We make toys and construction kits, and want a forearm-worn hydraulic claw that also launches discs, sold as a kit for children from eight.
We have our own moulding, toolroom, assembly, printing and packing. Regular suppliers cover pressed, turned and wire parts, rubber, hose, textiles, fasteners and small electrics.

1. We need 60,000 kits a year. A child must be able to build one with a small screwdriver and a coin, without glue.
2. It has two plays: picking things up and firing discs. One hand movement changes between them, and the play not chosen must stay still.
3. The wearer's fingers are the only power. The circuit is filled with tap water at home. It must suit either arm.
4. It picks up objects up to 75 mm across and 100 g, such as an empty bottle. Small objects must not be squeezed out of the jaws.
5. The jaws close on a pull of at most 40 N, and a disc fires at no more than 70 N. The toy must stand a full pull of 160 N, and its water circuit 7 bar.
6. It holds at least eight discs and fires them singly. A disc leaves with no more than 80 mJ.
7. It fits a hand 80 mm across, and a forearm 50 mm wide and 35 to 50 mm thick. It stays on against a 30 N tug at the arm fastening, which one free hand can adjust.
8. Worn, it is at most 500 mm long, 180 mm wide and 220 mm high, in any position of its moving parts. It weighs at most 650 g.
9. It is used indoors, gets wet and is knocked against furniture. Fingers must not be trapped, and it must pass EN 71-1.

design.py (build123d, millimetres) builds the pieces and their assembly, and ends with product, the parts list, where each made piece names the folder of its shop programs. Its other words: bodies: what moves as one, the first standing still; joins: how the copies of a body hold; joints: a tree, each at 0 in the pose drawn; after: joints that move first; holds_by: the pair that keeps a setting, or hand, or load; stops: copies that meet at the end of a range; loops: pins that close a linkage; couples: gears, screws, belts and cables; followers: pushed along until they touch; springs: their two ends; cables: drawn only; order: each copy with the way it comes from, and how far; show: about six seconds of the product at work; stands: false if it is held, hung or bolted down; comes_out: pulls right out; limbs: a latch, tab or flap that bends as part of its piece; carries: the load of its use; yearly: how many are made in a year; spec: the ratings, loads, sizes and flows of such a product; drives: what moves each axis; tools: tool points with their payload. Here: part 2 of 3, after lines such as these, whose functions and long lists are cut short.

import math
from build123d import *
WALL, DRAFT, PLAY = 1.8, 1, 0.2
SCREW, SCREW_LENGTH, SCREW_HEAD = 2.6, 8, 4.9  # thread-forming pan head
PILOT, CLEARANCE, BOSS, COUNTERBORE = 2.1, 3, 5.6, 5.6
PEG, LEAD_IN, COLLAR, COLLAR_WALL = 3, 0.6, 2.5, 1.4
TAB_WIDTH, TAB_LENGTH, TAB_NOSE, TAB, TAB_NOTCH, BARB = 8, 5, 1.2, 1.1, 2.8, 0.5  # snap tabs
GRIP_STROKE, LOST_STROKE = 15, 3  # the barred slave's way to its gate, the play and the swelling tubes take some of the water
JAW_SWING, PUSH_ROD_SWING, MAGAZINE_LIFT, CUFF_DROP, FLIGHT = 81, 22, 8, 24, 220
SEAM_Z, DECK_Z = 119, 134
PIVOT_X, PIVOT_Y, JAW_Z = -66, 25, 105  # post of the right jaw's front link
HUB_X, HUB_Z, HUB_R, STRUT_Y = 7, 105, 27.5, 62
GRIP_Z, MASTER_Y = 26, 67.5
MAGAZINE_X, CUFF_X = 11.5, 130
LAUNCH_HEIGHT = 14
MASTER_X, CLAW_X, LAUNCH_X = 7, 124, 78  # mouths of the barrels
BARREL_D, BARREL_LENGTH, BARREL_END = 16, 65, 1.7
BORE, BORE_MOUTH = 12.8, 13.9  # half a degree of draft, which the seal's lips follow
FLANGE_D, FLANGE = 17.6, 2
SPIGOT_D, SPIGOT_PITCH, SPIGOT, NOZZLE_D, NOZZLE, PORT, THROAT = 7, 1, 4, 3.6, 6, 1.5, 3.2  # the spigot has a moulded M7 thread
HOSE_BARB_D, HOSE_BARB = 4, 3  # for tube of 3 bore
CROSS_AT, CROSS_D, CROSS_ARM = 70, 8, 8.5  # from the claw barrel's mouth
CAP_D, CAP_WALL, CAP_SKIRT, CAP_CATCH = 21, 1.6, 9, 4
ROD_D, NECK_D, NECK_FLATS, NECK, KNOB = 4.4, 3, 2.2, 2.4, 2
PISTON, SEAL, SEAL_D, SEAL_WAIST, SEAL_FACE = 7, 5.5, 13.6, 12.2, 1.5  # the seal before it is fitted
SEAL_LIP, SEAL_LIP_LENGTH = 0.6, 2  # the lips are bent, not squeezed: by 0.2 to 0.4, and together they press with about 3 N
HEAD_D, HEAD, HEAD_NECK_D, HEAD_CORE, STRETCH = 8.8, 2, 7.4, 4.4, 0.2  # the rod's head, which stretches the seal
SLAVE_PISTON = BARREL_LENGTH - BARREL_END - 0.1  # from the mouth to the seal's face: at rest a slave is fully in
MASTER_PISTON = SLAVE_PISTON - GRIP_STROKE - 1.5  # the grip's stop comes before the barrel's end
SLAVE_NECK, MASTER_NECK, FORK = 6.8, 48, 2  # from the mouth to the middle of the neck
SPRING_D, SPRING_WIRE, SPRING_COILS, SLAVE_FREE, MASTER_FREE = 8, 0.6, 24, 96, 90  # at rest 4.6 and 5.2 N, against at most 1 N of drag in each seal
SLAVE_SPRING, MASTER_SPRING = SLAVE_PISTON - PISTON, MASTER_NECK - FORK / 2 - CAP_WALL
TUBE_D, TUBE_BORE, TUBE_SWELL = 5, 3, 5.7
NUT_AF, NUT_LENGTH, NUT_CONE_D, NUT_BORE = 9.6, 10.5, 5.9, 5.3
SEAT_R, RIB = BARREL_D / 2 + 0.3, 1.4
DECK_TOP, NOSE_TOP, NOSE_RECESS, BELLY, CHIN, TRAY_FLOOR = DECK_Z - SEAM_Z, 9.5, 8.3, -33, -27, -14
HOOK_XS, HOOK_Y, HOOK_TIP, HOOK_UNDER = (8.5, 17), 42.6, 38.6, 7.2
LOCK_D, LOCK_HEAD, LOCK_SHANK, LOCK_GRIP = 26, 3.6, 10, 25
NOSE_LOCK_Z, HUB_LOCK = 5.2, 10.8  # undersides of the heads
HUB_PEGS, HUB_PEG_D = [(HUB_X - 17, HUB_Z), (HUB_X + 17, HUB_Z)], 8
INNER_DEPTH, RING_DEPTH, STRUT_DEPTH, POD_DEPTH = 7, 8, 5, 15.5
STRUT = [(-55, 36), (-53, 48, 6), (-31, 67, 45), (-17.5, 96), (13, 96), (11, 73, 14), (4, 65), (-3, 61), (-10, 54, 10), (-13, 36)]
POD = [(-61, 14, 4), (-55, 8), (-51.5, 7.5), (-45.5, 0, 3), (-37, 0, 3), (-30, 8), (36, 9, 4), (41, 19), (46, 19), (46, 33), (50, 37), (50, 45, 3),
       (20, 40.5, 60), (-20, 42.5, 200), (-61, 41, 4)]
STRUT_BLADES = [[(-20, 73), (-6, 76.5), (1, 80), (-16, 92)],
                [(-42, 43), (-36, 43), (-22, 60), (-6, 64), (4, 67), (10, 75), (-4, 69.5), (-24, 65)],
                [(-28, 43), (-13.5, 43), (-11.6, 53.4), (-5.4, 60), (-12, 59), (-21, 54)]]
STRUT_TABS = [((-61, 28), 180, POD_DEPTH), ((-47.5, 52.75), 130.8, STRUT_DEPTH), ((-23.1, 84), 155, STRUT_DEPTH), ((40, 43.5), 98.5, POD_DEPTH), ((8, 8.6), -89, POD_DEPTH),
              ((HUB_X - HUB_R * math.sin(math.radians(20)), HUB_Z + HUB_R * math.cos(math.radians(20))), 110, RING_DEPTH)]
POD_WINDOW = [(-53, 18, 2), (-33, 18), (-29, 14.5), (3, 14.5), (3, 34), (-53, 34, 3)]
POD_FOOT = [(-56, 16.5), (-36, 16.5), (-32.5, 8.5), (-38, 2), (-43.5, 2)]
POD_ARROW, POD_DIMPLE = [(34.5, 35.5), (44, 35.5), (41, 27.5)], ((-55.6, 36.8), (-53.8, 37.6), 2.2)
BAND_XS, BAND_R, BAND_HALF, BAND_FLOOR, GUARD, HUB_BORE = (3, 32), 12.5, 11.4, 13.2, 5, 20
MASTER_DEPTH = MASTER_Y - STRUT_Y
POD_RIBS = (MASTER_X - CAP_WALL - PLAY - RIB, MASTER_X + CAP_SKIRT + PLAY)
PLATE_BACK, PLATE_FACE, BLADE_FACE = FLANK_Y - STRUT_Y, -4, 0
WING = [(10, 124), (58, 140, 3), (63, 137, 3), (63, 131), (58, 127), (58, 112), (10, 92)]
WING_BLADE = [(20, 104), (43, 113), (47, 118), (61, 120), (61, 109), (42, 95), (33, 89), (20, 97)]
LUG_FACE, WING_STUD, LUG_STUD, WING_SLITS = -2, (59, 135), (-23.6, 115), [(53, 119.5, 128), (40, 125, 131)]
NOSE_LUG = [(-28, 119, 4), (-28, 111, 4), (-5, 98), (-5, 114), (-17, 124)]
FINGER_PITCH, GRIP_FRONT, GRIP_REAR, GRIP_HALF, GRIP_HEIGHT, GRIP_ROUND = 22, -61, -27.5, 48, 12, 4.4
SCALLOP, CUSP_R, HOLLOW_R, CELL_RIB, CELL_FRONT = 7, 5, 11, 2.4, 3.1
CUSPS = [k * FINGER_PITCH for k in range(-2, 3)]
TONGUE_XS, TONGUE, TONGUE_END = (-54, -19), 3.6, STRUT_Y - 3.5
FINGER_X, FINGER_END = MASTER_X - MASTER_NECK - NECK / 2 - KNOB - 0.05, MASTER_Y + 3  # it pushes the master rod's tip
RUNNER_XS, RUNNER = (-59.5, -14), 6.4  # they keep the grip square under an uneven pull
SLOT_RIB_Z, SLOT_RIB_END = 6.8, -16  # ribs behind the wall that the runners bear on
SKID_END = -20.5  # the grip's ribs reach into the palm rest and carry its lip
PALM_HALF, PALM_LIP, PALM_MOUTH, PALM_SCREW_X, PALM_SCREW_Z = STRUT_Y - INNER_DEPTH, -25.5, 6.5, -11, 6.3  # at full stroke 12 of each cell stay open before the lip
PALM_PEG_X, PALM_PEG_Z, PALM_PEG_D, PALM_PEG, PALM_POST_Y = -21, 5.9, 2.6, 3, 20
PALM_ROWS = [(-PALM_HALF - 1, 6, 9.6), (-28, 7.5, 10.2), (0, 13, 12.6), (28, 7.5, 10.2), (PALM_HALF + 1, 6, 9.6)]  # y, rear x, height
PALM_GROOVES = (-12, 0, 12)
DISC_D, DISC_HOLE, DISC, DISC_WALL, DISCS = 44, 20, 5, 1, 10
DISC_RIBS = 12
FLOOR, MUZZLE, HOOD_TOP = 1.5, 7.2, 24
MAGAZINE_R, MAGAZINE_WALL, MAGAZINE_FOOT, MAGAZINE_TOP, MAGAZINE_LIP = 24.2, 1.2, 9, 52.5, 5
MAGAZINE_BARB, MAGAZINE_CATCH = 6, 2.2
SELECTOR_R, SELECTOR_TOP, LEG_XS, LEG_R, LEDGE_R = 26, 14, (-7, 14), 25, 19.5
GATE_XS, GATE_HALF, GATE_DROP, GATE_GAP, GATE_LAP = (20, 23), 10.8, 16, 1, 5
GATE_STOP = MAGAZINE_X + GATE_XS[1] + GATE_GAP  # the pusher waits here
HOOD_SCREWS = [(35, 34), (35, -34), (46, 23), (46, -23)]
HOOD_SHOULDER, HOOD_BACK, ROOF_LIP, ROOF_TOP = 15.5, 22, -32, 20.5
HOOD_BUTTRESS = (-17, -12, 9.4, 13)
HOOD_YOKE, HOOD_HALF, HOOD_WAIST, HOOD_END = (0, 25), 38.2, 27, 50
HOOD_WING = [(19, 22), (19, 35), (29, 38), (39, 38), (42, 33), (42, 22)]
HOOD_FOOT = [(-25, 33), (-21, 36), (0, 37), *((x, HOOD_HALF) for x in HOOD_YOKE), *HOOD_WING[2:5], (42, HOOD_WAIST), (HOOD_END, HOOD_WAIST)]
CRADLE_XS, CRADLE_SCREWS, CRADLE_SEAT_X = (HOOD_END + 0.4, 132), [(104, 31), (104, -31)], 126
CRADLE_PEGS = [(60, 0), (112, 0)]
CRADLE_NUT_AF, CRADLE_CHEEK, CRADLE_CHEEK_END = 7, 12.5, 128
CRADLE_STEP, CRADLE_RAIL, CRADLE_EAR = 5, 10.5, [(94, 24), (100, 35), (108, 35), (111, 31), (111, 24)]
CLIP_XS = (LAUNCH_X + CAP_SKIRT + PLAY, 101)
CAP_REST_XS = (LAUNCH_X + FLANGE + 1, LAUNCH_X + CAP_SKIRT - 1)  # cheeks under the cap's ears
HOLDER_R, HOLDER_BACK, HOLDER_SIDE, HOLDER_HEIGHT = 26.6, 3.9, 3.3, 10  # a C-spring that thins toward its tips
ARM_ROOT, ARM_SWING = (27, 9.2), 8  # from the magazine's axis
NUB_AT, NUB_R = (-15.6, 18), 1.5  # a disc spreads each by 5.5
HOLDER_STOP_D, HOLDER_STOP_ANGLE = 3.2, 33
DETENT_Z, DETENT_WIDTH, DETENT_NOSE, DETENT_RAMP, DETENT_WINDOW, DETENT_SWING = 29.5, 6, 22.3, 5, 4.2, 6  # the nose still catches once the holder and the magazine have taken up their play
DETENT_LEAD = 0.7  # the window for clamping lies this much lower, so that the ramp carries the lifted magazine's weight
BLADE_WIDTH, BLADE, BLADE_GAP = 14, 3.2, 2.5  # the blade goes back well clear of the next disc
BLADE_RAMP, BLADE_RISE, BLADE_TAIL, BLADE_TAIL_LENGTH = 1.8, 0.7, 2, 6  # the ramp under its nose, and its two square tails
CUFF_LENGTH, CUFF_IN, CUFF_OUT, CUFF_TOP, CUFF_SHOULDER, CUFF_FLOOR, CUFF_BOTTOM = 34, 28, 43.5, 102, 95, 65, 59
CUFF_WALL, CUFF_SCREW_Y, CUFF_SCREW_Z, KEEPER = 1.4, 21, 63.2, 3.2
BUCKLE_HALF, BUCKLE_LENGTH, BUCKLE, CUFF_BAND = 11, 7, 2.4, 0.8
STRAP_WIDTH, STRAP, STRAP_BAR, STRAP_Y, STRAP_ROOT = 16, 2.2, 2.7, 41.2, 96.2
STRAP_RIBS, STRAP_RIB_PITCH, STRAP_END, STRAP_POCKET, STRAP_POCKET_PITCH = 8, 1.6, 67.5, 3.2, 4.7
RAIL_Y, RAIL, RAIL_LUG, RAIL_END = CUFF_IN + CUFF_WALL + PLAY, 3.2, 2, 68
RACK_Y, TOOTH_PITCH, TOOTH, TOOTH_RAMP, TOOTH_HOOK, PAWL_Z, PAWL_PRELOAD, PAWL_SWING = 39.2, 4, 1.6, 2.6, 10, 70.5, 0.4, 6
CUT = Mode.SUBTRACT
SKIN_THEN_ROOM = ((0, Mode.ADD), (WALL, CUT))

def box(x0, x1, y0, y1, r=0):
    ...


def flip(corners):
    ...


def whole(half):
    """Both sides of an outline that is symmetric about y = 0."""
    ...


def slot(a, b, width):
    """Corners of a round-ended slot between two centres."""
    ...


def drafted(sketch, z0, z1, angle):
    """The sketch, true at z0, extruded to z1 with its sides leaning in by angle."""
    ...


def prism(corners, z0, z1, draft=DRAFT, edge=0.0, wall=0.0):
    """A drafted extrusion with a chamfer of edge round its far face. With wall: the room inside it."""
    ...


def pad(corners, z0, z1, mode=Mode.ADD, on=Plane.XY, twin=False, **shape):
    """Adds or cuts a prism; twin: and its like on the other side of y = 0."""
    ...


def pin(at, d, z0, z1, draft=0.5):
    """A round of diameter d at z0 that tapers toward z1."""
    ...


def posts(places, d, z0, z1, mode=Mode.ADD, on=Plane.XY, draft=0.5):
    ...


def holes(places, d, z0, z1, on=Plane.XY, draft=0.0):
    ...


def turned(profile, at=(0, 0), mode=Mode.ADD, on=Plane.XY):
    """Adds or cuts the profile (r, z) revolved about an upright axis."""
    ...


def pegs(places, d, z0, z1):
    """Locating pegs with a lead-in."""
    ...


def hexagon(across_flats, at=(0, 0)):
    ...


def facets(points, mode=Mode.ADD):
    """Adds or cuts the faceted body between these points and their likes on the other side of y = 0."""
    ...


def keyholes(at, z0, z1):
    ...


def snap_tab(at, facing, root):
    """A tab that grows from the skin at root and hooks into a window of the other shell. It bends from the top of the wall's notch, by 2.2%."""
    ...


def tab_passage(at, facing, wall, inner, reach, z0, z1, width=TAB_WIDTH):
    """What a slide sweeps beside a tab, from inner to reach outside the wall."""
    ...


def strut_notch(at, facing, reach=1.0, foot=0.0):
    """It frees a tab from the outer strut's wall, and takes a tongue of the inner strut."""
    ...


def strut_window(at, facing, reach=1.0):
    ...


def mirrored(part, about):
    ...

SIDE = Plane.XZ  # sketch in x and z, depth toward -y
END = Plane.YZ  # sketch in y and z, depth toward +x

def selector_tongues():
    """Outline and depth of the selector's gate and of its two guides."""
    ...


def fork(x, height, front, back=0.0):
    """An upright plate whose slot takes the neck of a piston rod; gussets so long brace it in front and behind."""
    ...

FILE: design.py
# ======== Struts, pods and hubs (drawn for the left side, z outward from the seam)

MASTER_AXIS = Plane((0, GRIP_Z, MASTER_DEPTH), (0, 1, 0), (1, 0, 0))


def make_left_side_plate():
    hub = [(HUB_X, HUB_Z)]
    with BuildPart() as plate:
        for wall, mode in SKIN_THEN_ROOM:
            pad(WING, 0, PLATE_FACE - PLATE_BACK, mode, edge=0.8, wall=wall)
            pad(WING_BLADE, 0, BLADE_FACE - PLATE_BACK, mode, edge=2.4, wall=wall)
            pad(NOSE_LUG, 0, LUG_FACE - PLATE_BACK, mode, edge=1, wall=wall)
            posts(hub, 2 * (HUB_R - 1 - wall), 0, -INNER_DEPTH - PLATE_BACK - wall, mode, draft=DRAFT)
        # the strut's ring is let into the plate
        seat = -INNER_DEPTH - PLATE_BACK
        skin = [prism(WING, 0, PLATE_FACE - PLATE_BACK, edge=0.8, wall=0.5), prism(WING_BLADE, 0, BLADE_FACE - PLATE_BACK, edge=2.4, wall=0.5), prism(NOSE_LUG, 0, LUG_FACE - PLATE_BACK, edge=1, wall=0.5)]
        add([s & pin(hub[0], 2 * (HUB_R + 2.3), 14, seat - WALL, DRAFT) for s in skin])
        holes(hub, 2 * HUB_R + 0.9, 14, seat, draft=DRAFT)
        keyholes(hub[0], 0, 8)
        holes(HUB_PEGS, HUB_PEG_D + PLAY, 0, 8)
        for at, top in ((WING_STUD, PLATE_FACE - PLATE_BACK), (LUG_STUD, LUG_FACE - PLATE_BACK)):
            turned([(0, top - 0.5), (2.4, top - 0.5), (2.2, top + 0.5), (1.2, top + 1.2), (0, top + 1.2)], at)
        for x, z0, z1 in WING_SLITS:
            pad(box(x, x + 1.2, z0, z1), PLATE_FACE - PLATE_BACK, PLATE_FACE - PLATE_BACK - 0.5, CUT)
    return plate.part


def make_right_side_plate():
    return mirrored(make_left_side_plate(), Plane.XY)


def make_left_inner_strut():
    hub, floor = [(HUB_X, HUB_Z)], -INNER_DEPTH
    with BuildPart() as strut:
        for wall, mode in SKIN_THEN_ROOM:
            posts(hub, 2 * (HUB_R - wall), 0, floor + wall, mode, draft=DRAFT)
            pad(STRUT, 0, floor, mode, edge=0.8, wall=wall)
            pad(POD, 0, floor, mode, edge=0.8, wall=wall)
        # tongues in the outer strut's notches keep the two shells from sliding
        rim = Solid.extrude(strut.faces().sort_by(Axis.Z)[-1], (0, 0, TAB_NOTCH - PLAY))
        add([rim & tab_passage(at, facing, WALL, -WALL - 1, 1, 0, TAB_NOTCH, TAB_WIDTH - 2 * PLAY) for at, facing, _ in STRUT_TABS])
        posts(HUB_PEGS, HUB_PEG_D, floor, floor - 7.4)
        holes(HUB_PEGS, HUB_PEG_D - 3.2, floor + WALL, floor - 5.8, draft=0.6)
        keyholes(hub[0], floor, 0)
        for x in POD_RIBS:  # they hold the master cylinder's cap
            pad(box(x - 0.05, x + RIB + 0.05, GRIP_Z - 12, GRIP_Z + 12), floor + 1, MASTER_DEPTH - 0.2, draft=0.5)
        holes([(0, 0)], 2 * SEAT_R, POD_RIBS[0] - 1, 52, MASTER_AXIS)
        pad(box(TONGUE_XS[0] - 0.05, TONGUE_XS[1] + GRIP_STROKE + 0.05, GRIP_Z - TONGUE / 2 - PLAY, GRIP_Z + TONGUE / 2 + PLAY), floor, floor + WALL, CUT, draft=0)
        for side in (1, -1):
            pad(box(GRIP_FRONT + 1, SLOT_RIB_END, GRIP_Z + side * SLOT_RIB_Z, GRIP_Z + side * (SLOT_RIB_Z + RIB)), floor + 1, -1, draft=0.5)
            pegs([(PALM_PEG_X, GRIP_Z + side * PALM_PEG_Z)], PALM_PEG_D, floor, floor - PALM_PEG)
            holes([(PALM_SCREW_X, GRIP_Z + side * PALM_SCREW_Z)], CLEARANCE, floor, 0)
        add([strut_window(at, facing) for at, facing, _ in STRUT_TABS], mode=CUT)
    return strut.part


def make_right_inner_strut():
    return mirrored(make_left_inner_strut(), Plane.XY)


def pod_band(wall):
    """The round swelling of the pod over the master cylinder's cap."""
    band = MASTER_AXIS * pin((0, 0), 2 * (BAND_R - wall), BAND_XS[0] - 1, BAND_XS[1] + 1, 0)
    return band & prism(box(*BAND_XS, GRIP_Z - 20, GRIP_Z + 20), BAND_FLOOR - WALL - wall, 22, wall=wall)


def make_left_outer_strut():
    hub = [(HUB_X, HUB_Z)]
    with BuildPart() as strut:
        for blade in STRUT_BLADES:
            pad(blade, STRUT_DEPTH - 1.5, STRUT_DEPTH + 2.2, draft=3)
        for wall, mode in SKIN_THEN_ROOM:
            posts(hub, 2 * (HUB_R - wall), 0, RING_DEPTH - wall, mode, draft=DRAFT)
            pad(STRUT, 0, STRUT_DEPTH, mode, edge=2, wall=wall)
            pad(POD, 0, POD_DEPTH, mode, edge=1.5, wall=wall)
        # the band lies in a recess of the pod's face
        add(prism(box(BAND_XS[0], BAND_XS[1] + WALL, 0, 50), POD_DEPTH, BAND_FLOOR - WALL) & prism(POD, 0, POD_DEPTH, edge=1.5, wall=WALL / 2))
        pad(box(BAND_XS[0] + 0.3, BAND_XS[1] - 0.2, GRIP_Z - BAND_HALF, GRIP_Z + BAND_HALF), POD_DEPTH, BAND_FLOOR, CUT)
        for wall, mode in SKIN_THEN_ROOM:
            add(pod_band(wall), mode=mode)
        pad(POD_FOOT, POD_DEPTH - 0.6, POD_DEPTH + 1.8, edge=1.2)
        # window on the master rod, with a bar that keeps fingers from its spring
        window = prism(POD_WINDOW, POD_DEPTH - WALL - 0.1, POD_DEPTH + 0.1, 0)
        guard = prism([(-54, 17), (-40, 17), (-40, GRIP_Z - GUARD / 2), (4, GRIP_Z - GUARD / 2), (4, GRIP_Z + GUARD / 2), (-48, GRIP_Z + GUARD / 2), (-48, 17.5), (-54, 17.5)], 10, 20, 0)
        add(window - guard, mode=CUT)
        crown = MASTER_AXIS * pin((0, POD_DEPTH - 1 - MASTER_DEPTH), GUARD - 0.2, -44, BAND_XS[0] + 1, 0)
        add(crown & prism(box(-43, BAND_XS[0] + 1, 0, 50), POD_DEPTH - 0.5, 20))
        pad(POD_ARROW, POD_DEPTH, POD_DEPTH - 0.8, CUT)
        pad(slot(*POD_DIMPLE), POD_DEPTH, POD_DEPTH - 0.8, CUT, draft=0)
        # the rib behind the cylinder's cap
        rib = prism(box(POD_RIBS[1] - 0.05, POD_RIBS[1] + RIB + 0.05, GRIP_Z - 11, GRIP_Z + 11), 20, MASTER_DEPTH, 0.5)
        add([rib & pod_band(WALL / 2), rib & prism(POD, 0, BAND_FLOOR, wall=WALL / 2)])
        pad(slot((0, -12), (0, 0), 2 * SEAT_R - 0.2), POD_RIBS[1] - 1, 52, CUT, MASTER_AXIS, draft=0)
        holes(hub, HUB_BORE, 0, RING_DEPTH)
        add([strut_notch(at, facing) for at, facing, _ in STRUT_TABS], mode=CUT)
        add([snap_tab(at, facing, depth - WALL + 0.4) for at, facing, depth in STRUT_TABS])
    return strut.part


def make_right_outer_strut():
    return mirrored(make_left_outer_strut(), Plane.XY)


def make_hub_disc():
    seat = HUB_LOCK - RING_DEPTH
    with BuildPart() as disc:
        turned([(HUB_BORE / 2 - PLAY, 0), (HUB_BORE / 2 - PLAY - 0.05, -2), (8.2, -2), (8.15, seat), (LOCK_D / 2 + 0.6, seat), (15.6, 5), (19, 5), (19.3, 4.4), (HUB_R - 1.06, 1.6), (HUB_R - 1, 0),
                (HUB_R - 3, 0), (HUB_R - 3.1, 0.5), (18.6, 2.9), (16.4, 3.1), (14.3, 1), (11.5, 1), (11.4, 0)])
    return disc.part


# ======== Grip

def wave(cusp, waist):
    """Corners of a row of four finger hollows, from left to right."""
    return [c for y in CUSPS for c in ((cusp, y, CUSP_R), (waist, y + FINGER_PITCH / 2, HOLLOW_R))][:-1]


def make_grip():
    half, flare = GRIP_HEIGHT / 2, GRIP_HALF + 4
    blank = [(GRIP_REAR + 3, -flare), (GRIP_FRONT + SCALLOP / 2, -flare), *wave(GRIP_FRONT, GRIP_FRONT + SCALLOP), (GRIP_FRONT + SCALLOP / 2, flare), (GRIP_REAR + 3, flare)]
    rear = [(GRIP_FRONT - 5, GRIP_HALF), (GRIP_FRONT - 5, -GRIP_HALF), (GRIP_REAR - 0.6, -GRIP_HALF), *wave(GRIP_REAR - 3.5, GRIP_REAR + 0.6)[1:-1], (GRIP_REAR - 0.6, GRIP_HALF)]
    room = prism(blank, half, WALL - half - CELL_FRONT, wall=CELL_FRONT) & prism(rear, half, -half, wall=WALL)
    wall, (x0, x1) = PALM_HALF - PLAY, TONGUE_XS
    tongue = [(x0 - 2, GRIP_HALF - 4), (RUNNER_XS[0] + 0.1, wall - 4), (RUNNER_XS[0] + 0.1, wall - 1), (x0, wall - 1), (x0, FINGER_END), (FINGER_X, FINGER_END),
              (FINGER_X, TONGUE_END), (x1, TONGUE_END), (x1, wall - 1), (RUNNER_XS[1] - 0.1, wall - 1), (RUNNER_XS[1] - 0.1, wall - 4), (GRIP_REAR - 2, GRIP_HALF - 7), (GRIP_REAR - 5, GRIP_HALF - 4)]
    with BuildPart() as grip:
        pad(blank, -half, half, draft=0)
        fillet([e for e in grip.edges().filter_by(Plane.XY) if abs(e.center().Y) < flare - 0.1 and e.center().X < GRIP_REAR], GRIP_ROUND)
        add(prism(rear, 0, half).fuse(prism(rear, 0, -half)), mode=Mode.INTERSECT)
        for way in (1, -1):
            pad(tongue, 0, way * TONGUE / 2, twin=True, draft=0)
            pad(box(*RUNNER_XS, wall - 2, wall), 0, way * RUNNER / 2, twin=True, draft=0.5)
        skid = [(GRIP_REAR - 4.5, -half), (SKID_END - 2, -half), (SKID_END, 1 - half), (SKID_END + 0.1, 0), (SKID_END, half - 1), (SKID_END - 2, half), (GRIP_REAR - 4.5, half)]
        for y in CUSPS[1:-1]:
            for way in (1, -1):
                add(SIDE * prism(skid, -flare, flare, 0) & prism(box(GRIP_FRONT, 0, y - CELL_RIB / 2, y + CELL_RIB / 2), 0, way * half))
        for y in CUSPS[:-1]:
            add(room & prism(box(GRIP_FRONT, GRIP_REAR, y + CELL_RIB / 2, y + FINGER_PITCH - CELL_RIB / 2), half, -half), mode=CUT)
        pad(box(GRIP_FRONT + 5, GRIP_REAR - 5, CUSPS[-1] + 0.6, GRIP_HALF - 1.4), -half, 0, CUT, twin=True)  # cored from below
    return grip.part


def make_push_block():
    """Caps the grip's finger and hooks the master rod's neck, so that the spring draws rod and grip forward."""
    floor, top, neck = TONGUE_END - STRUT_Y + PLAY, POD_DEPTH - WALL - 0.4, MASTER_X - MASTER_NECK
    plan, finger = box(TONGUE_XS[0] - WALL - 0.4, neck + FORK / 2 + 0.1, -6.4, 6.4), (TONGUE_XS[0] + FINGER_X) / 2
    with BuildPart() as block:
        pad(plan, floor, top, draft=0.5, edge=0.6)
        pad(box(TONGUE_XS[0] - 0.3, neck - FORK / 2 + 0.1, -4.6, 4.6), floor, top - WALL, CUT, draft=0.5)
        pad(box(finger - 0.9, finger + 0.9, TONGUE / 2 + 0.1, 5), top - 1, floor, twin=True, draft=0.5)
        pad(box(neck - 2, neck + 2, -NECK_FLATS / 2 - 0.15, NECK_FLATS / 2 + 0.15), floor, MASTER_DEPTH + NECK_D / 2 + 0.1, CUT, draft=0.5)
    return block.part


def palm_section(y, rear, top, wall):
    """The crown of the palm rest, from its lip to the seam at the rear."""
    lip, heel = Vector(PALM_LIP + 1.2 - wall, y, PALM_MOUTH + WALL - wall), Vector(rear - wall, y, 0)
    shoulder = Vector(rear - wall - 0.6, y, PALM_MOUTH - 1.5 - wall / 2)
    crown = Edge.make_bezier(lip, (PALM_LIP + 9, y, top - wall), (-6, y, top + 0.6 - wall), (shoulder.X - 0.6, y, top + 1 - wall), shoulder)
    foot = Vector(lip.X + 0.1 * (not wall), y, 0)
    return Wire([crown, Edge.make_line(shoulder, heel), Edge.make_line(heel, foot), Edge.make_line(foot, lip)])


def palm_body(wall):
    return Solid.make_loft([palm_section(y * (1 + wall / 100), rear, top, wall) for y, rear, top in PALM_ROWS])


def palm_holes(side, reach):
    """For a screw and a peg of that side's strut."""
    return [SIDE * pin(at, d, -side * start, -side * reach, 0)
            for at, d, start in (((PALM_SCREW_X, PALM_SCREW_Z), PILOT, GRIP_HALF + 0.2), ((PALM_PEG_X, PALM_PEG_Z), PALM_PEG_D + 0.1, PALM_HALF - PALM_PEG - 0.4))]


def make_palm_half():
    """Two of these make the hollow palm rest, into whose mouth the grip slides."""
    with BuildPart() as palm:
        for wall, mode in SKIN_THEN_ROOM:
            add(palm_body(wall), mode=mode)
        core = palm_body(WALL / 3)
        for y in PALM_GROOVES:
            add(prism(box(-8, 16, y - 1, y + 1), 3, 20, -DRAFT) - core, mode=CUT)
        # a blunt lip, with a lead-in underneath
        bead = [(0.9, -0.1), (3.4, -0.1), (4, 1.8), (3, 3, 1.6), (0.1, 3, 1.6), (0, 0.8)]
        pad([(PALM_LIP + x, PALM_MOUTH + z, *r) for x, z, *r in bead], -PALM_HALF - 1, PALM_HALF + 1, on=SIDE, draft=0)
        for side in (1, -1):  # blocks for the screws and pegs, clear of the grip's runners
            for x, half, start in ((PALM_SCREW_X, 2.8, GRIP_HALF + 0.4), (PALM_PEG_X, 2.7, PALM_HALF - PALM_PEG - 1.6)):
                add(prism(box(x - half, x + half, side * start, side * (PALM_HALF + 0.5)), RUNNER / 2 + 0.3, 12, -DRAFT) & core)
        # a peg of each half stands in a post of the other
        add([pin((0, y), d, 0, 14, -0.5) & core for y, d in ((PALM_POST_Y, PALM_PEG_D + 1.2), (-PALM_POST_Y, PALM_PEG_D + 2.6))])
        pad(box(-40, 30, -PALM_HALF, PALM_HALF), 0, 20, Mode.INTERSECT, draft=0.5)
        pegs([(0, PALM_POST_Y)], PALM_PEG_D, 0, -PALM_PEG)
        holes([(0, -PALM_POST_Y)], PALM_PEG_D + 0.15, 0, 8, draft=0.5)
        add([hole for side in (1, -1) for hole in palm_holes(side, PALM_HALF + 1)], mode=CUT)
    return palm.part


# ======== Hydraulics (z along the axis, from the barrel's mouth to its nozzle)

def barrel_shell(on):
    """The closed tube with its flange."""
    end, r, flange = BARREL_LENGTH, BARREL_D / 2, FLANGE_D / 2
    turned([(BORE_MOUTH / 2 + 0.3, 0), (flange - 0.3, 0.05), (flange, 0.6), (flange, FLANGE), (r + 0.2, FLANGE + 0.1), (r - 0.36, end - 0.3, 1), (CROSS_D / 2, end), (0, end),
            (0, end - BARREL_END), (BORE / 2, end - BARREL_END), (BORE_MOUTH / 2, 0.6)], on=on)
    for side in (1, -1):  # barbs for the cap
        barb = [(flange - 0.8, 0.2), (flange - 0.2, 0.2), (flange + 0.6, FLANGE - 0.6), (flange + 0.6, FLANGE), (flange - 0.8, FLANGE)]
        pad([(side * x, z) for x, z in barb], -CAP_CATCH / 2, CAP_CATCH / 2, on=on * SIDE.location, draft=0)


def nozzle(seat):
    """A threaded spigot for the nut, and a barb for the tube."""
    r, tip = SPIGOT_D / 2, SPIGOT + NOZZLE
    turned([(0, 0), (r, 0), (r, SPIGOT - 0.5), (r - 0.5, SPIGOT), (NOZZLE_D / 2, SPIGOT), (NOZZLE_D / 2, tip - HOSE_BARB), (HOSE_BARB_D / 2, tip - HOSE_BARB),
            (NOZZLE_D / 2, tip - 0.4), (TUBE_BORE / 2, tip), (0, tip)], on=seat)


def port(seat, back):
    """The passage through a nozzle, from its tip to so far behind its seat."""
    return seat * pin((0, 0), PORT, SPIGOT + NOZZLE, -back, 0.55)


def throat(on, end):
    """The passage from the bore to the ports."""
    return on * pin((0, 0), THROAT, BARREL_LENGTH - BARREL_END, end, 2)


def make_barrel():
    seat = Plane.XY.offset(BARREL_LENGTH)
    with BuildPart() as barrel:
        barrel_shell(Plane.XY)
        nozzle(seat)
        add([throat(Plane.XY, BARREL_LENGTH + 2), port(seat, 0)], mode=CUT)
    return barrel.part


# seats of the cross's left, right and rear nozzle, and how far each lies from its middle
CROSS = [*((Plane((CROSS_AT, side * CROSS_ARM, 0), (1, 0, 0), (0, side, 0)), CROSS_ARM) for side in (-1, 1)), (END.offset(CROSS_AT + CROSS_D / 2), CROSS_D / 2)]


def make_claw_barrel():
    """Its cross takes the water of both masters and passes it on to the launch cylinder. Drawn along x."""
    with BuildPart() as barrel:
        barrel_shell(END)
        posts([(0, 0)], CROSS_D, BARREL_LENGTH, CROSS_AT + CROSS_D / 2, on=END, draft=0)
        posts([(CROSS_AT, 0)], SPIGOT_D + 0.6, -CROSS_ARM, CROSS_ARM, on=SIDE, draft=0)
        for seat, _ in CROSS:
            nozzle(seat)
        add(throat(END, CROSS_AT + PORT), mode=CUT)
        for seat, back in CROSS:
            add(port(seat, back - 0.9), mode=CUT)
    return barrel.part


def piston_rod(neck):
    """Drawn along x, with the seal's face at x = 0 and the knob's neck at -neck."""
    r, rod, head, core = BORE / 2 - 0.15, ROD_D / 2, -SEAL_FACE - HEAD, HEAD_CORE / 2
    tip = -neck - NECK / 2 - KNOB
    with BuildPart() as part:
        turned([(0, -SEAL), (core - 0.05, -SEAL), (core, -SEAL_FACE), (HEAD_NECK_D / 2, -SEAL_FACE), (HEAD_D / 2, -SEAL_FACE - 0.8), (HEAD_D / 2, head), (HEAD_NECK_D / 2, head),
                (HEAD_NECK_D / 2, -SEAL), (r, -SEAL), (r, -PISTON), (rod, -PISTON), (rod, -neck + NECK / 2), (NECK_D / 2, -neck + NECK / 2), (NECK_D / 2, -neck - NECK / 2),
                (rod, -neck - NECK / 2), (rod, tip + 0.6), (rod - 0.6, tip), (0, tip)], on=END)
        for way in (1, -1):
            pad(box(-neck - NECK / 2, -neck + NECK / 2, -rod, rod), way * rod, way * NECK_FLATS / 2, CUT, draft=0)
    return part.part


def make_slave_rod():
    return piston_rod(SLAVE_PISTON + SLAVE_NECK)


def make_master_rod():
    return piston_rod(MASTER_PISTON + MASTER_NECK)


def cap_window(side, reach):
    return prism(box(side * (FLANGE_D / 2 - 0.4), side * reach, -CAP_CATCH / 2 - PLAY, CAP_CATCH / 2 + PLAY), 0.1, FLANGE + 0.05, 0)


def make_end_cap():
    r, inside = CAP_D / 2, FLANGE_D / 2 + 0.08
    with BuildPart() as cap:
        turned([(ROD_D / 2 + PLAY, -CAP_WALL), (r - 1, -CAP_WALL), (r - 0.1, -0.6), (r, CAP_SKIRT), (inside + 0.5, CAP_SKIRT), (inside + 0.1, CAP_SKIRT - 1.5), (inside, 0), (ROD_D / 2 + PLAY, 0)])
        for side in (1, -1):
            pad(box(side * (r - 0.8), side * (r + 2.2), -1.2, 1.2), CAP_SKIRT, FLANGE + 0.6, edge=0.5)  # ears
            pad(box(side * 4.7, side * 7.4, -2.4, 2.4), -CAP_WALL, -CAP_WALL - 5, edge=0.5)  # guides
            add(cap_window(side, r + 1), mode=CUT)
    return cap.part


def make_tube_nut():
    """Its M7 thread draws its cone over the swollen tube, and clamps it on the nozzle's barb."""
    r, bore, crest = SPIGOT_D / 2, NUT_BORE / 2, SPIGOT + NOZZLE - HOSE_BARB
    with BuildPart() as nut:
        pad(hexagon(NUT_AF), 0, NUT_LENGTH, edge=0.5)
        turned([(0, 0), (r + 0.3, 0), (r, 0.4), (r, SPIGOT + 0.3), (NUT_CONE_D / 2, SPIGOT + 0.3), (bore, crest - 0.3), (bore, NUT_LENGTH - 0.9),
                (bore + LEAD_IN, NUT_LENGTH), (0, NUT_LENGTH)], mode=CUT)
    return nut.part


def coil(length):
    with BuildPart() as spring:
        with BuildSketch():
            Circle(SPRING_D / 2)
            Circle(SPRING_D / 2 - SPRING_WIRE, mode=CUT)
        extrude(amount=length)
    return spring.part


def make_slave_spring():
    return coil(SLAVE_SPRING)


def make_master_spring():
    return coil(MASTER_SPRING)


def make_piston_seal():
    """A closed rubber cup with two thin lips, back to back: the water's pressure spreads the front one and suction the rear one,
    and without load they hardly drag. No water reaches the rod. Its face lies on z = 0."""
    tip, waist, head = SEAL_D / 2, SEAL_WAIST / 2, -SEAL_FACE - HEAD
    mouth, room = (HEAD_NECK_D - STRETCH) / 2, (HEAD_D - STRETCH) / 2
    root = waist - SEAL_LIP
    lip = [(root - 0.5, 0), (root - 0.3, -SEAL_LIP_LENGTH), (root, -SEAL_LIP_LENGTH), (tip - SEAL_LIP, -0.2), (tip, -0.2), (tip, -0.5), (waist, -SEAL_LIP_LENGTH - 0.3)]
    with BuildPart() as seal:
        turned([(0, 0), *lip, *((r, -SEAL - z) for r, z in lip[::-1]), (mouth, -SEAL), (mouth, head), (room, head), (room, -SEAL_FACE - 0.8), (mouth, -SEAL_FACE), (0, -SEAL_FACE)])
    return seal.part


NOZZLE_ROOT, CROSS_X = BARREL_LENGTH + SPIGOT, CLAW_X + CROSS_AT
# corners of each tube's way from nozzle to nozzle, and the radii of its bends
CLAW_TUBE = ([(MASTER_X + NOZZLE_ROOT, -MASTER_Y, GRIP_Z), (108, -MASTER_Y, GRIP_Z), (137, -64, 58), (162, -53, 104), (CROSS_X, -32, SEAM_Z), (CROSS_X, -CROSS_ARM - SPIGOT, SEAM_Z)],
             [50, 100, 60, 16])
RIGHT_CLAW_TUBE = (flip(CLAW_TUBE[0]), CLAW_TUBE[1])
LAUNCH_TUBE = ([(LAUNCH_X + NOZZLE_ROOT, 0, DECK_Z + LAUNCH_HEIGHT), (162, 0, DECK_Z + LAUNCH_HEIGHT), (209, 1, 158), (225, 5, 139), (217, 0, SEAM_Z), (CROSS_X + CROSS_D / 2 + SPIGOT, 0, SEAM_Z)],
               [60, 15, 20, 12])


def tube(corners, radii):
    with BuildPart() as hose:
        with BuildLine() as path:
            FilletPolyline(*corners, radius=radii)
        with BuildSketch(Plane(corners[0], z_dir=(1, 0, 0))):
            Circle(TUBE_D / 2)
            Circle(TUBE_BORE / 2, mode=CUT)
        sweep(path=path.wire())
        for end, way in ((0, 1), (1, -1)):
            turned([(TUBE_D / 2 - 0.5, 0), (TUBE_D / 2 + 0.2, 0), (TUBE_SWELL / 2, NOZZLE - HOSE_BARB), (TUBE_D / 2 - 0.1, NOZZLE), (TUBE_D / 2 - 0.5, NOZZLE)],
                   on=Plane(path.wire() @ end, z_dir=path.wire() % end * way))
    return hose.part


def make_claw_tube():
    return tube(*CLAW_TUBE)


def make_right_claw_tube():
    return tube(*RIGHT_CLAW_TUBE)


def make_launch_tube():
    return tube(*LAUNCH_TUBE)

# ======== Launcher (z up from the deck)

def make_launcher_base():
    with BuildPart() as base:
        pad(whole(HOOD_FOOT), 0, FLOOR)
        pad(box(HOOK_XS[0] - 1, HOOK_XS[1] + 1, 37, HOOK_Y - PLAY), 0, FLOOR, twin=True)
        pad(box(HOOK_XS[0] - 1, HOOK_XS[1] + 1, HOOK_TIP, HOOK_Y - PLAY - 0.1), FLOOR, HOOK_UNDER - 0.1, twin=True, edge=0.5)
        pad(box(MAGAZINE_X + LEG_XS[0] - 0.3, MAGAZINE_X + LEG_XS[1] + 0.3, 13, LEG_R + 0.4), 0, FLOOR, CUT, twin=True, draft=0)  # for the selector's legs
        pad(box(MAGAZINE_X + GATE_XS[0] - 0.3, MAGAZINE_X + GATE_XS[1] + 0.3, -GATE_HALF - 0.3, GATE_HALF + 0.3), 0, FLOOR, CUT, draft=-10)  # for its gate
        # the holder's back lies between two posts and the steps of the pusher's guides, which key it
        stop = Vector(HOLDER_R - PLAY - HOLDER_STOP_D / 2, 0).rotate(Axis.Z, HOLDER_STOP_ANGLE)
        pegs([(MAGAZINE_X + stop.X, side * stop.Y) for side in (1, -1)], HOLDER_STOP_D, FLOOR, FLOOR + BLADE + 0.3)
        for start, top in ((HOLDER_R - 1, BLADE), (HOLDER_R + HOLDER_BACK - 0.9, BLADE + 2)):
            pad(box(MAGAZINE_X + start, MAGAZINE_X + 38, BLADE_WIDTH / 2 + 0.3, ARM_ROOT[1] - 0.3), FLOOR - 0.5, FLOOR + top, twin=True, draft=0.5)
        holes(HOOD_SCREWS, BOSS - 0.6 + PLAY, 0, FLOOR)
    return base.part


def make_hood():
    centre, muzzle = [(MAGAZINE_X, 0)], DISC_D / 2 + 0.9
    with BuildPart() as hood:
        # the sloping roof overhangs the muzzle
        facets([(ROOF_LIP, 24.7, MUZZLE), (ROOF_LIP + 0.2, 24.7, MUZZLE + 1.4), (-15, 28, ROOF_TOP), (4, 28, ROOF_TOP), (4, 29, 3), (-15, 29, 3), (-24.8, 26.5, 3)])
        pad(box(*HOOD_BUTTRESS), ROOF_TOP - 2.4, HOOD_TOP - 0.3, twin=True, edge=0.5)
        for w, mode in SKIN_THEN_ROOM:
            low = FLOOR - w
            pad(box(*HOOD_YOKE, -HOOD_HALF, HOOD_HALF), FLOOR, HOOD_TOP, mode, draft=4, wall=w)
            pad(box(MAGAZINE_X, HOOD_END, -HOOD_WAIST, HOOD_WAIST), FLOOR, HOOD_BACK, mode, edge=0.6, wall=w)
            posts(centre, 2 * (SELECTOR_R + 2.5 - w), FLOOR, HOOD_TOP - w, mode, draft=0.5)
            pad(HOOD_WING, FLOOR, HOOD_SHOULDER, mode, twin=True, edge=2, wall=w)
            # the roof's middle rib, and the two steps of the cheeks
            facets([(-30.5 + 2.5 * w, 10 - w, 9 - 0.2 * w), (-29.5 + 2 * w, 9 - w, 11.6 - 0.7 * w), (-17 + w / 2, 8.5 - w, 22.4 - w), (-8, 8.5 - w, 22.4 - w), (-8, 10 - w, 9 - 0.2 * w)], mode)
            facets([(-25 + w, 33 - w, low), (-21 + w, 36 - w, low), (4, 37 - w, low), (-24.6 + w, 31.5 - w, 5.5 - w), (-21 + w, 35 - w, 6.5 - w),
                    (-8, 31.5 - w, HOOD_SHOULDER - w), (-8, 35 - w, 14 - w), (4, 31.5 - w, HOOD_SHOULDER - w), (4, 35 - w, 14 - w)], mode)
            facets([(-10 + w, 31 - w, 10), (-4 + w, 34 - w, 10), (4, 34 - w, 10), (-9.5 + w, 29 - w, 20 - w), (-4 + w, 32.5 - w, 20 - w), (4, 32.5 - w, 20 - w)], mode)
        facets([(ROOF_LIP + 1.8, muzzle, 0), (-15, 27.2, 0), (4, 27.2, 0), (ROOF_LIP + 2, muzzle - 0.2, MUZZLE), (-14.4, 26.2, ROOF_TOP - WALL), (4, 26.2, ROOF_TOP - WALL)], CUT)
        pad(box(ROOF_LIP - 1, ROOF_LIP + 3, -muzzle + 0.1, muzzle - 0.1), 0, MUZZLE, CUT)
        # ribs that hold the disc holder down
        clear = FLOOR + HOLDER_HEIGHT + PLAY
        pad(box(MAGAZINE_X + 24, HOOD_END - 1, 12, 12 + RIB), HOOD_BACK - 1, clear, twin=True, draft=0.5)
        pad(box(MAGAZINE_X - 0.7, MAGAZINE_X + 0.7, SELECTOR_R + 0.7, HOOD_HALF - 2.2), HOOD_TOP - 1, clear, twin=True, draft=0.5)
        holes(centre, 2 * MAGAZINE_R + 0.3, HOOD_TOP - 3, HOOD_TOP)
        pad(box(MAGAZINE_X + 20, MAGAZINE_X + 30, -DETENT_WIDTH / 2 - 0.3, DETENT_WIDTH / 2 + 0.3), HOOD_TOP - 6, HOOD_TOP + 1, CUT, draft=0)  # for the detent
        for y, top in ((BLADE_WIDTH / 2 + 2.2, FLOOR + BLADE + 2.3), (4.8, LAUNCH_HEIGHT + 3.2)):
            pad(box(HOOD_END - 3, HOOD_END + 2, -y, y), 0, top, CUT)  # for the pusher
        for (x, y), top in zip(HOOD_SCREWS, (HOOD_SHOULDER, HOOD_SHOULDER, HOOD_BACK, HOOD_BACK)):
            pad(box(x - BOSS / 2, x + BOSS / 2, y - BOSS / 2, y + BOSS / 2), top - 1.2, FLOOR, draft=0.6)
            posts([(x, y)], BOSS - 0.6, FLOOR, 0)
            holes([(x, y)], PILOT, 0, SCREW_LENGTH - 1, draft=0.6)
            holes([(x, y)], CLEARANCE, top, SCREW_LENGTH - 1, draft=0.6)
    return hood.part


def make_cradle():
    x0, x1 = CRADLE_XS
    stop, guide, r = LAUNCH_X - CAP_WALL - PLAY, BLADE_WIDTH / 2 + PLAY, BARREL_D / 2
    with BuildPart() as cradle:
        pad(box(x0 + 0.5, x1 - 0.5, -13, 13), 0, FLOOR)
        for wall, mode in ((0, Mode.ADD), (1.5, CUT)):
            pad([(x0, 12.5), (x0, 25), (112, 25), (x1, 20), (x1, 12.5)], 0, CRADLE_STEP, mode, twin=True, edge=1.2, wall=wall)
            pad(box(x0 + 0.2, x1 - 0.2, 12, 19), 0, CRADLE_RAIL, mode, twin=True, edge=1.6, wall=wall)
        pad(CRADLE_EAR, 0, 3, twin=True, edge=0.8)
        for at in CRADLE_SCREWS:
            pad(hexagon(CRADLE_NUT_AF, at), 2, SCREW_LENGTH + 0.3, draft=2, edge=0.6)
        pegs(CRADLE_PEGS, PEG, 0, -WALL)
        holes(CRADLE_SCREWS, PILOT, 0, SCREW_LENGTH - 1)
        pad(box(x0 + 1, 72, guide, guide + 1.5), 1, FLOOR + 3, twin=True)
        # cheeks beside the barrel; the front pair carries the cap by its ears and keeps it from turning
        for xs in (CAP_REST_XS, (CLIP_XS[1] + 1, CRADLE_CHEEK_END)):
            pad(box(*xs, 11.2, 13.2), 1, CRADLE_CHEEK, twin=True, draft=0.6, edge=0.4)
        # stops for the cylinder's cap and a seat for its barrel
        pad(box(stop - RIB - 0.05, stop + 0.05, guide + 0.3, 12.8), 1, LAUNCH_HEIGHT - 2.8, twin=True, draft=0.5)
        pad(box(CRADLE_SEAT_X - 0.05, CRADLE_SEAT_X + RIB + 0.05, -12.8, 12.8), 1, LAUNCH_HEIGHT - 1.5, draft=0.5)
        holes([(0, LAUNCH_HEIGHT)], 2 * SEAT_R - 0.8, CRADLE_SEAT_X - 6, x1 + 1, END)
        # the clip's two fingers spring over the barrel, and take the cap's thrust on their edges
        finger = [(r + 0.4, 0), (r + 2.5, 0), (r + 2, LAUNCH_HEIGHT + 5), (r - 0.4, LAUNCH_HEIGHT + 5), (r - 0.9, LAUNCH_HEIGHT + 4), (r + 0.2, LAUNCH_HEIGHT + 1.5)]
        pad(box(*CLIP_XS, -r - 1, r + 1), 0, FLOOR, CUT, draft=0.6)
        for side in (1, -1):
            add(END * prism([(side * y, z) for y, z in finger], *CLIP_XS, 0) & prism(box(*CLIP_XS, -20, 20), 0, 25, 0.6))
    return cradle.part


def make_disc_holder():
    """Its two arms are spread by the disc and snap it out."""
    nub = Vector(*NUB_AT)
    reach = math.degrees(math.atan2(nub.Y, nub.X) + NUB_R / HOLDER_R)
    root = nub.normalized() * (HOLDER_R + 1)
    with BuildPart() as holder:
        with BuildSketch() as arms:
            with Locations((HOLDER_BACK - HOLDER_SIDE, 0)):
                Circle(HOLDER_R + HOLDER_SIDE)
            Circle(HOLDER_R, mode=CUT)
            Polygon((0, 0), *[tuple(Vector(60, 0).rotate(Axis.Z, a))[:2] for a in (-reach, -60, 0, 60, reach)], align=None, mode=Mode.INTERSECT)
        add(drafted(arms.sketch.faces()[0], 0, HOLDER_HEIGHT, 0.7))
        turned([(0, HOLDER_HEIGHT - 1.5), (HOLDER_R - 0.5, HOLDER_HEIGHT - 1.5), (HOLDER_R + 0.8, HOLDER_HEIGHT), (0, HOLDER_HEIGHT)], mode=CUT)  # lead-in for the selector
        pad(slot(NUB_AT, (root.X, root.Y), 2 * NUB_R), 0, HOLDER_HEIGHT, twin=True, draft=0.6, edge=0.7)
        z, face, back = DETENT_Z - FLOOR, HOLDER_R - 0.2, HOLDER_R + 1.6
        leaf = [(face, BLADE), (back + 0.1, BLADE), (back - 0.7, z + DETENT_RAMP), (face - 0.25, z + DETENT_RAMP), (DETENT_NOSE, z + 0.3), (DETENT_NOSE, z - 0.3), (face - 0.25, z - DETENT_RAMP)]
        add(SIDE * prism(leaf, -DETENT_WIDTH, DETENT_WIDTH, 0) & prism(box(20, 40, -DETENT_WIDTH / 2, DETENT_WIDTH / 2), 0, 40, 0.6))
        pad(box(20, 40, 0.15 - ARM_ROOT[1], ARM_ROOT[1] - 0.15), 0, BLADE + 0.4, CUT, draft=0.5)
    return holder.part


def make_pusher():
    """Its blade drives the lowest disc."""
    fork_x, half = LAUNCH_X - SLAVE_NECK, BLADE_WIDTH / 2
    foot, rear = GATE_STOP + BLADE_RAMP, fork_x + 4.6
    with BuildPart() as pusher:
        # the nose is led in between the selector's posts, and its ramp rides over the edge of the gate's slot
        pad(whole([(GATE_STOP, half - LEAD_IN), (foot, half), (rear, half)]), 0, BLADE)
        pad([(foot, 0), (GATE_STOP - BLADE_RAMP, 2 * BLADE_RISE), (GATE_STOP - BLADE_RAMP, 0)], -BLADE_WIDTH, BLADE_WIDTH, CUT, SIDE, draft=0)
        # the tails pass under the cylinder's cap, and stay on the cradle's floor and in its guides at full stroke
        pad(box(rear - 1, rear + BLADE_TAIL_LENGTH, half - BLADE_TAIL, half), 0, BLADE_TAIL, twin=True)
        holes([(MAGAZINE_X + BLADE_GAP - PLAY / 2, 0)], DISC_D + PLAY, BLADE, 0, draft=0.5)
        fork(fork_x, LAUNCH_HEIGHT - FLOOR - PLAY / 2, 0.3, 3.5)
    return pusher.part


def selector_window(side, reach):
    """For a barb of the magazine."""
    half = MAGAZINE_BARB / 2 + 0.4
    return prism(box(-half, half, side * (MAGAZINE_R - 0.6), side * reach), MAGAZINE_FOOT, MAGAZINE_FOOT + MAGAZINE_CATCH + 0.05, 0)


def nub_notch(foot):
    """The holder's nubs stand in it and keep a lifted disc from sliding out; foot is the piece's height above the deck."""
    pad(box(NUB_AT[0] - 3.6, NUB_AT[0] + 3.2, -30, 30), MUZZLE - foot, FLOOR + HOLDER_HEIGHT + 0.3 - foot, CUT, draft=0.6)


def make_selector():
    """Carries the magazine, and lifts the stack on its ledges. Lifted, its gate stands before the pusher."""
    bore, ledge, ring, blade = DISC_D / 2 + 0.35, FLOOR - 0.3, MUZZLE + PLAY, BLADE_WIDTH / 2 + 0.4
    with BuildPart() as selector:
        turned([(LEDGE_R, 0), (LEG_R - 0.1, 0), (LEG_R, ring), (SELECTOR_R, ring), (SELECTOR_R - 0.06, SELECTOR_TOP), (MAGAZINE_R + 0.16, SELECTOR_TOP),
                (MAGAZINE_R + 0.1, MAGAZINE_FOOT), (LEDGE_R, MAGAZINE_FOOT)])
        for side, x in zip((-1, 1), LEG_XS):
            pad(box(x, side * 40, -40, 40), 0, ring, CUT, draft=0.5)
            add(selector_window(side, SELECTOR_R + 1), mode=CUT)
        for corners, drop in selector_tongues():
            pad(corners, 0, -drop, draft=0.5, edge=LEAD_IN)
        pad(box(*GATE_XS, -GATE_HALF, GATE_HALF), 0, ring, draft=-0.5)
        holes([(0, 0)], 2 * bore, ledge, MAGAZINE_FOOT, draft=-0.7)
        pad(box(LEG_XS[0] - 0.1, 0, -bore - 0.05, bore + 0.05), ledge, MAGAZINE_FOOT, CUT, draft=-0.8)  # the disc's way out between the legs
        pad(box(LEG_XS[1], 30, -blade, blade), ledge, SELECTOR_TOP, CUT, draft=-0.6)  # the pusher's way in over the gate
        nub_notch(0)
    return selector.part


def detent_notches(reach):
    """One for launching and one for clamping. The detent's ramp bears on the edge of each, and keeps the magazine at its stop."""
    half, upper = DETENT_WIDTH / 2 + 0.4, DETENT_Z - MAGAZINE_FOOT
    return [END * prism(box(-half, half, z - DETENT_WINDOW / 2, z + DETENT_WINDOW / 2), reach, DISC_D / 2, 0) for z in (upper + PLAY, upper - MAGAZINE_LIFT - DETENT_LEAD)]


def make_magazine():
    r, top = MAGAZINE_R, MAGAZINE_TOP - MAGAZINE_FOOT
    with BuildPart() as magazine:
        turned([(r - MAGAZINE_WALL - 0.2, 0), (r, 0), (r - 0.5, top + MAGAZINE_WALL, 0.8), (r - MAGAZINE_LIP, top + MAGAZINE_WALL), (r - MAGAZINE_LIP, top), (r - MAGAZINE_WALL - 0.7, top)])
        barb = [(r - 0.8, 0), (r + 0.05, 0), (r + 0.8, MAGAZINE_CATCH - 0.5), (r + 0.8, MAGAZINE_CATCH), (r - 0.8, MAGAZINE_CATCH)]
        for side in (1, -1):
            pad([(side * y, z) for y, z in barb], -MAGAZINE_BARB / 2, MAGAZINE_BARB / 2, on=END, draft=0)
        # the rear of the rim is cut down: the discs slide in under the lip
        pad([(-0.5, top + 2), (0, top - DISC - 0.3), (30, top - DISC - 0.3), (30, top + 2)], -30, 30, CUT, SIDE, draft=0)
        pad(box(-4, -0.9, r - MAGAZINE_LIP + 0.4, r - 1.8), top + 0.5, top + MAGAZINE_WALL + 1.8, twin=True, edge=0.9)  # horns at the lip's ends
        add(detent_notches(r + 1), mode=CUT)
        nub_notch(MAGAZINE_FOOT)
    return magazine.part


def make_disc():
    """A light ring of slippery polyethylene, which the holder can snap out. It is hollow underneath; flush ribs and bevelled rims let it slide either way up"""
    r, hole, roof = DISC_D / 2, DISC_HOLE / 2, DISC - DISC_WALL
    inner, outer = hole + DISC_WALL, r - DISC_WALL - 0.1
    with BuildPart() as disc:
        turned([(r, 0), (r - 0.05, DISC, 0.6), (hole + 0.05, DISC, 0.6), (hole, 0), (inner - 0.5, 0), (inner, 0.5), (inner + 0.05, roof),
                (outer - 0.05, roof), (outer, 0.5), (outer + 0.5, 0)])
        rib = prism(box(hole + 0.3, r - 0.3, -0.45, 0.45), 0, roof + 0.3, -0.6)
        with PolarLocations(0, DISC_RIBS):
            add(rib)
    return disc.part


# ======== Cuff (drawn with x across the arm, y up, z along the arm)

def across(half):
    return [(y, z, *r) for z, y, *r in whole([(z, y, *r) for y, z, *r in half])]


def hook_face(y, below=0.0):
    """A point of the face on which the lowest tooth hangs; it leans so that the load draws the pawl in."""
    return y, PAWL_Z - below - (y - RACK_Y) * math.tan(math.radians(TOOTH_HOOK))


def buckle_slot(reach):
    half = CUFF_LENGTH / 2
    return SIDE * prism(box(2 - BUCKLE_HALF, BUCKLE_HALF - 2, half + 2, half + BUCKLE_LENGTH - 2), -CUFF_BOTTOM - BUCKLE - 0.3, -reach, 0)


def make_cuff_half():
    """Two of these, face to face, make the cuff and shut in the strap's rails."""
    half, channel, ridge = CUFF_LENGTH / 2, STRAP_WIDTH / 2 + PLAY, STRAP_ROOT + 1
    inside, heel, hip = [(CUFF_IN, CUFF_FLOOR + 2, 11), (12, CUFF_FLOOR + 0.5)], (31, CUFF_BOTTOM, 8), (RACK_Y - PAWL_PRELOAD - 0.1, 67.6)
    plan = across([heel, (CUFF_OUT, 73, 5), (CUFF_OUT, CUFF_SHOULDER), (38, CUFF_TOP), (CUFF_IN, CUFF_TOP), *inside])
    roof = CUFF_TOP - KEEPER + CUFF_WALL
    waist = across([heel, hip, (RACK_Y, ridge), (RACK_Y + ridge - roof, roof), (CUFF_IN, roof), *inside])
    channel_floor = [(hip[0], hip[1] - 1), (hip[0], PAWL_Z + 0.6), (RACK_Y, PAWL_Z + 1.2), (RACK_Y, ridge), (RACK_Y - 7, ridge + 7)]
    tooth = [hook_face(RACK_Y - 0.8), hook_face(RACK_Y + TOOTH), (RACK_Y + TOOTH, PAWL_Z + 0.3), (RACK_Y - 0.8, PAWL_Z + TOOTH_RAMP + 1)]
    with BuildPart() as cuff:
        pad(plan, 0, half, edge=1)
        pad(across([(heel[0] + 0.3, CUFF_BOTTOM - CUFF_BAND, 8), (37.6, 65.3), (35, 66), (30, CUFF_BOTTOM + 3)]), 0, STRAP_WIDTH / 2, edge=0.4)  # band underneath
        pad(waist, 0, half - 0.4, CUT, wall=CUFF_WALL)
        for side in (1, -1):
            # channel for the strap's tongue, with the rack on its floor; the slot for its rail, and a pocket in the cheek
            pad([(side * y, z) for y, z in channel_floor + [(50, ridge + 7), (50, hip[1] - 1)]], 0, channel, CUT)
            for k in range(CUFF_DROP // TOOTH_PITCH + 1):
                pad([(side * y, z + k * TOOTH_PITCH) for y, z in tooth], channel + 0.5, 0, draft=0.6)
            pad(box(side * (RAIL_Y - PLAY), side * (RAIL_Y + RAIL + PLAY), CUFF_TOP - KEEPER - 1, CUFF_TOP + 1), 0, channel, CUT)
            pad(box(side * (RACK_Y + TOOTH + 0.1), side * (CUFF_OUT - 1.4), 74.5, CUFF_SHOULDER - 0.5), channel, channel + 5, CUT, draft=0.6)
            pad([(side * y, z, 2) for y, z in ((30.5, 71), (36, 70), (40.5, 75), (40.5, 94), (36, 99), (30.5, 99))], half, half - 0.5, CUT)  # panel in the face
        pad(box(-BUCKLE_HALF, BUCKLE_HALF, CUFF_BOTTOM + 0.3, CUFF_BOTTOM + 0.3 + BUCKLE), half - 1.5, half + BUCKLE_LENGTH, edge=0.4)  # buckle lug
        add(buckle_slot(CUFF_BOTTOM - 1), mode=CUT)
        for y, r in ((CUFF_SCREW_Y, BOSS / 2 - 0.3), (-CUFF_SCREW_Y, COUNTERBORE / 2 + 1.5)):
            add(prism(box(y - r, y + r, CUFF_BOTTOM, CUFF_FLOOR + 10), half - 1, 0, 0.6) & prism(plan, 0, half, wall=CUFF_WALL / 2))
        holes([(CUFF_SCREW_Y, CUFF_SCREW_Z)], PILOT, 0, SCREW_LENGTH - 1)
        holes([(CUFF_SCREW_Y, CUFF_SCREW_Z)], CLEARANCE, half, SCREW_LENGTH - 1, draft=0.6)
        holes([(-CUFF_SCREW_Y, CUFF_SCREW_Z)], COUNTERBORE, half, WALL, draft=0.6)
        holes([(-CUFF_SCREW_Y, CUFF_SCREW_Z)], CLEARANCE, 0, WALL)
    return cuff.part


def strap_pockets(side, reach):
    """Three pockets between the ribs of a shoulder."""
    pocket = [(side * y, z) for y, z in ((STRAP_Y - 0.2, STRAP_ROOT + 2.3), (STRAP_Y - 5, STRAP_ROOT + 7.3), (reach, STRAP_ROOT + 7.3), (reach, STRAP_ROOT + 2.3))]
    return [prism(pocket, k * STRAP_POCKET_PITCH - STRAP_POCKET / 2, k * STRAP_POCKET_PITCH + STRAP_POCKET / 2, 0) for k in (-1, 0, 1)]


def make_strap():
    """The cuff slides on its two rails, whose lugs keep it from coming off. It hangs on the pawls of the two tongues and clicks up
    over them; lifting the ribbed ends lets it down. The pawls are moulded closer than the racks, and press with 1 N in every notch
    but the first: that one is deeper, so that they take no set while the cuff is pushed shut for storage."""
    top, face = SEAM_Z + TRAY_FLOOR, STRAP_Y + STRAP
    under, lug, back, tip = top - STRAP_BAR, CUFF_TOP - KEEPER - CUFF_DROP - 0.1, RAIL_Y + RAIL, RACK_Y - PAWL_PRELOAD
    stop = [(CUFF_IN - 1.8 + dy, under - dz) for dy, dz in ((0, 0), (0, 1.2), (1, 1.2), (1.6, 0))]  # beside the saddle
    rail = [(RAIL_Y, under), (RAIL_Y, RAIL_END, 1), (back, RAIL_END, 1), (back, lug - 3), (back + RAIL_LUG, lug - 2.2), (back + RAIL_LUG, lug), (back, lug), (back, under)]
    pawl = [hook_face(STRAP_Y, PLAY), hook_face(tip, PLAY), (tip, PAWL_Z - 0.6), (STRAP_Y, STRAP_END)]
    ribs = [(face + dy, STRAP_END + STRAP_RIB_PITCH * k + dz) for k in range(STRAP_RIBS) for dy, dz in ((0, 0), (0.5, 0.6), (0, 1.2))]
    inside = [*stop, *rail, (STRAP_Y + STRAP_ROOT - under, under), (STRAP_Y, STRAP_ROOT), *pawl, (STRAP_Y + 1.2, STRAP_END - 1.6)]
    leg = inside + [(face + 1, STRAP_END - 1.2), *ribs, (face, STRAP_ROOT + 0.4), (38, top - 0.1)]
    with BuildPart() as strap:
        for way in (1, -1):
            pad(leg + [(-y, *rest) for y, *rest in leg][::-1], 0, way * STRAP_WIDTH / 2, draft=0.5)
        for side in (1, -1):
            add(strap_pockets(side, CUFF_OUT + 1), mode=CUT)
    return strap.part


def make_screw():
    """TAPPING 2.6x8"""
    with BuildPart() as screw:
        turned([(0, -SCREW_LENGTH), (0.25, -SCREW_LENGTH), (SCREW / 2, 2.1 - SCREW_LENGTH), (SCREW / 2, 0), (SCREW_HEAD / 2, 0), (SCREW_HEAD / 2, 1.25), (1.65, 2.15), (0, 2.15)])
    return screw.part


# ======== Places

def frame(origin, x_dir=(1, 0, 0), z_dir=(0, 0, 1)):
    return Plane(origin, x_dir, z_dir).location


def along(x, y, z, ears=(0, 1, 0)):
    return frame((x, y, z), ears, (1, 0, 0))


def flank(side, y, x=0, z=0, x_dir=(1, 0, 0)):
    """z points outward on that side."""
    return frame((x, side * y, z), x_dir, (0, side, 0))


SEAM, DECK = Pos(0, 0, SEAM_Z), Pos(0, 0, DECK_Z)
LEFT_JAW, RIGHT_JAW = Pos(PIVOT_X, -PIVOT_Y, JAW_Z), Pos(PIVOT_X, PIVOT_Y, JAW_Z)
JAWS = [LEFT_JAW * Rot(180, 0, 0), RIGHT_JAW]
CYLINDERS = [along(MASTER_X, -MASTER_Y, GRIP_Z, (0, 0, 1)), along(MASTER_X, MASTER_Y, GRIP_Z, (0, 0, 1)), along(CLAW_X, 0, SEAM_Z), along(LAUNCH_X, 0, DECK_Z + LAUNCH_HEIGHT)]
PISTONS = [c * Pos(0, 0, z) for c, z in zip(CYLINDERS, (MASTER_PISTON, MASTER_PISTON, SLAVE_PISTON, SLAVE_PISTON))]
BARRELS = CYLINDERS[:2] + CYLINDERS[3:]
NUTS = [*(place * Pos(0, 0, BARREL_LENGTH) for place in BARRELS), *(Pos(CLAW_X, 0, SEAM_Z) * seat.location for seat, _ in CROSS)]
UPWARD = Rot(180, 0, 0)
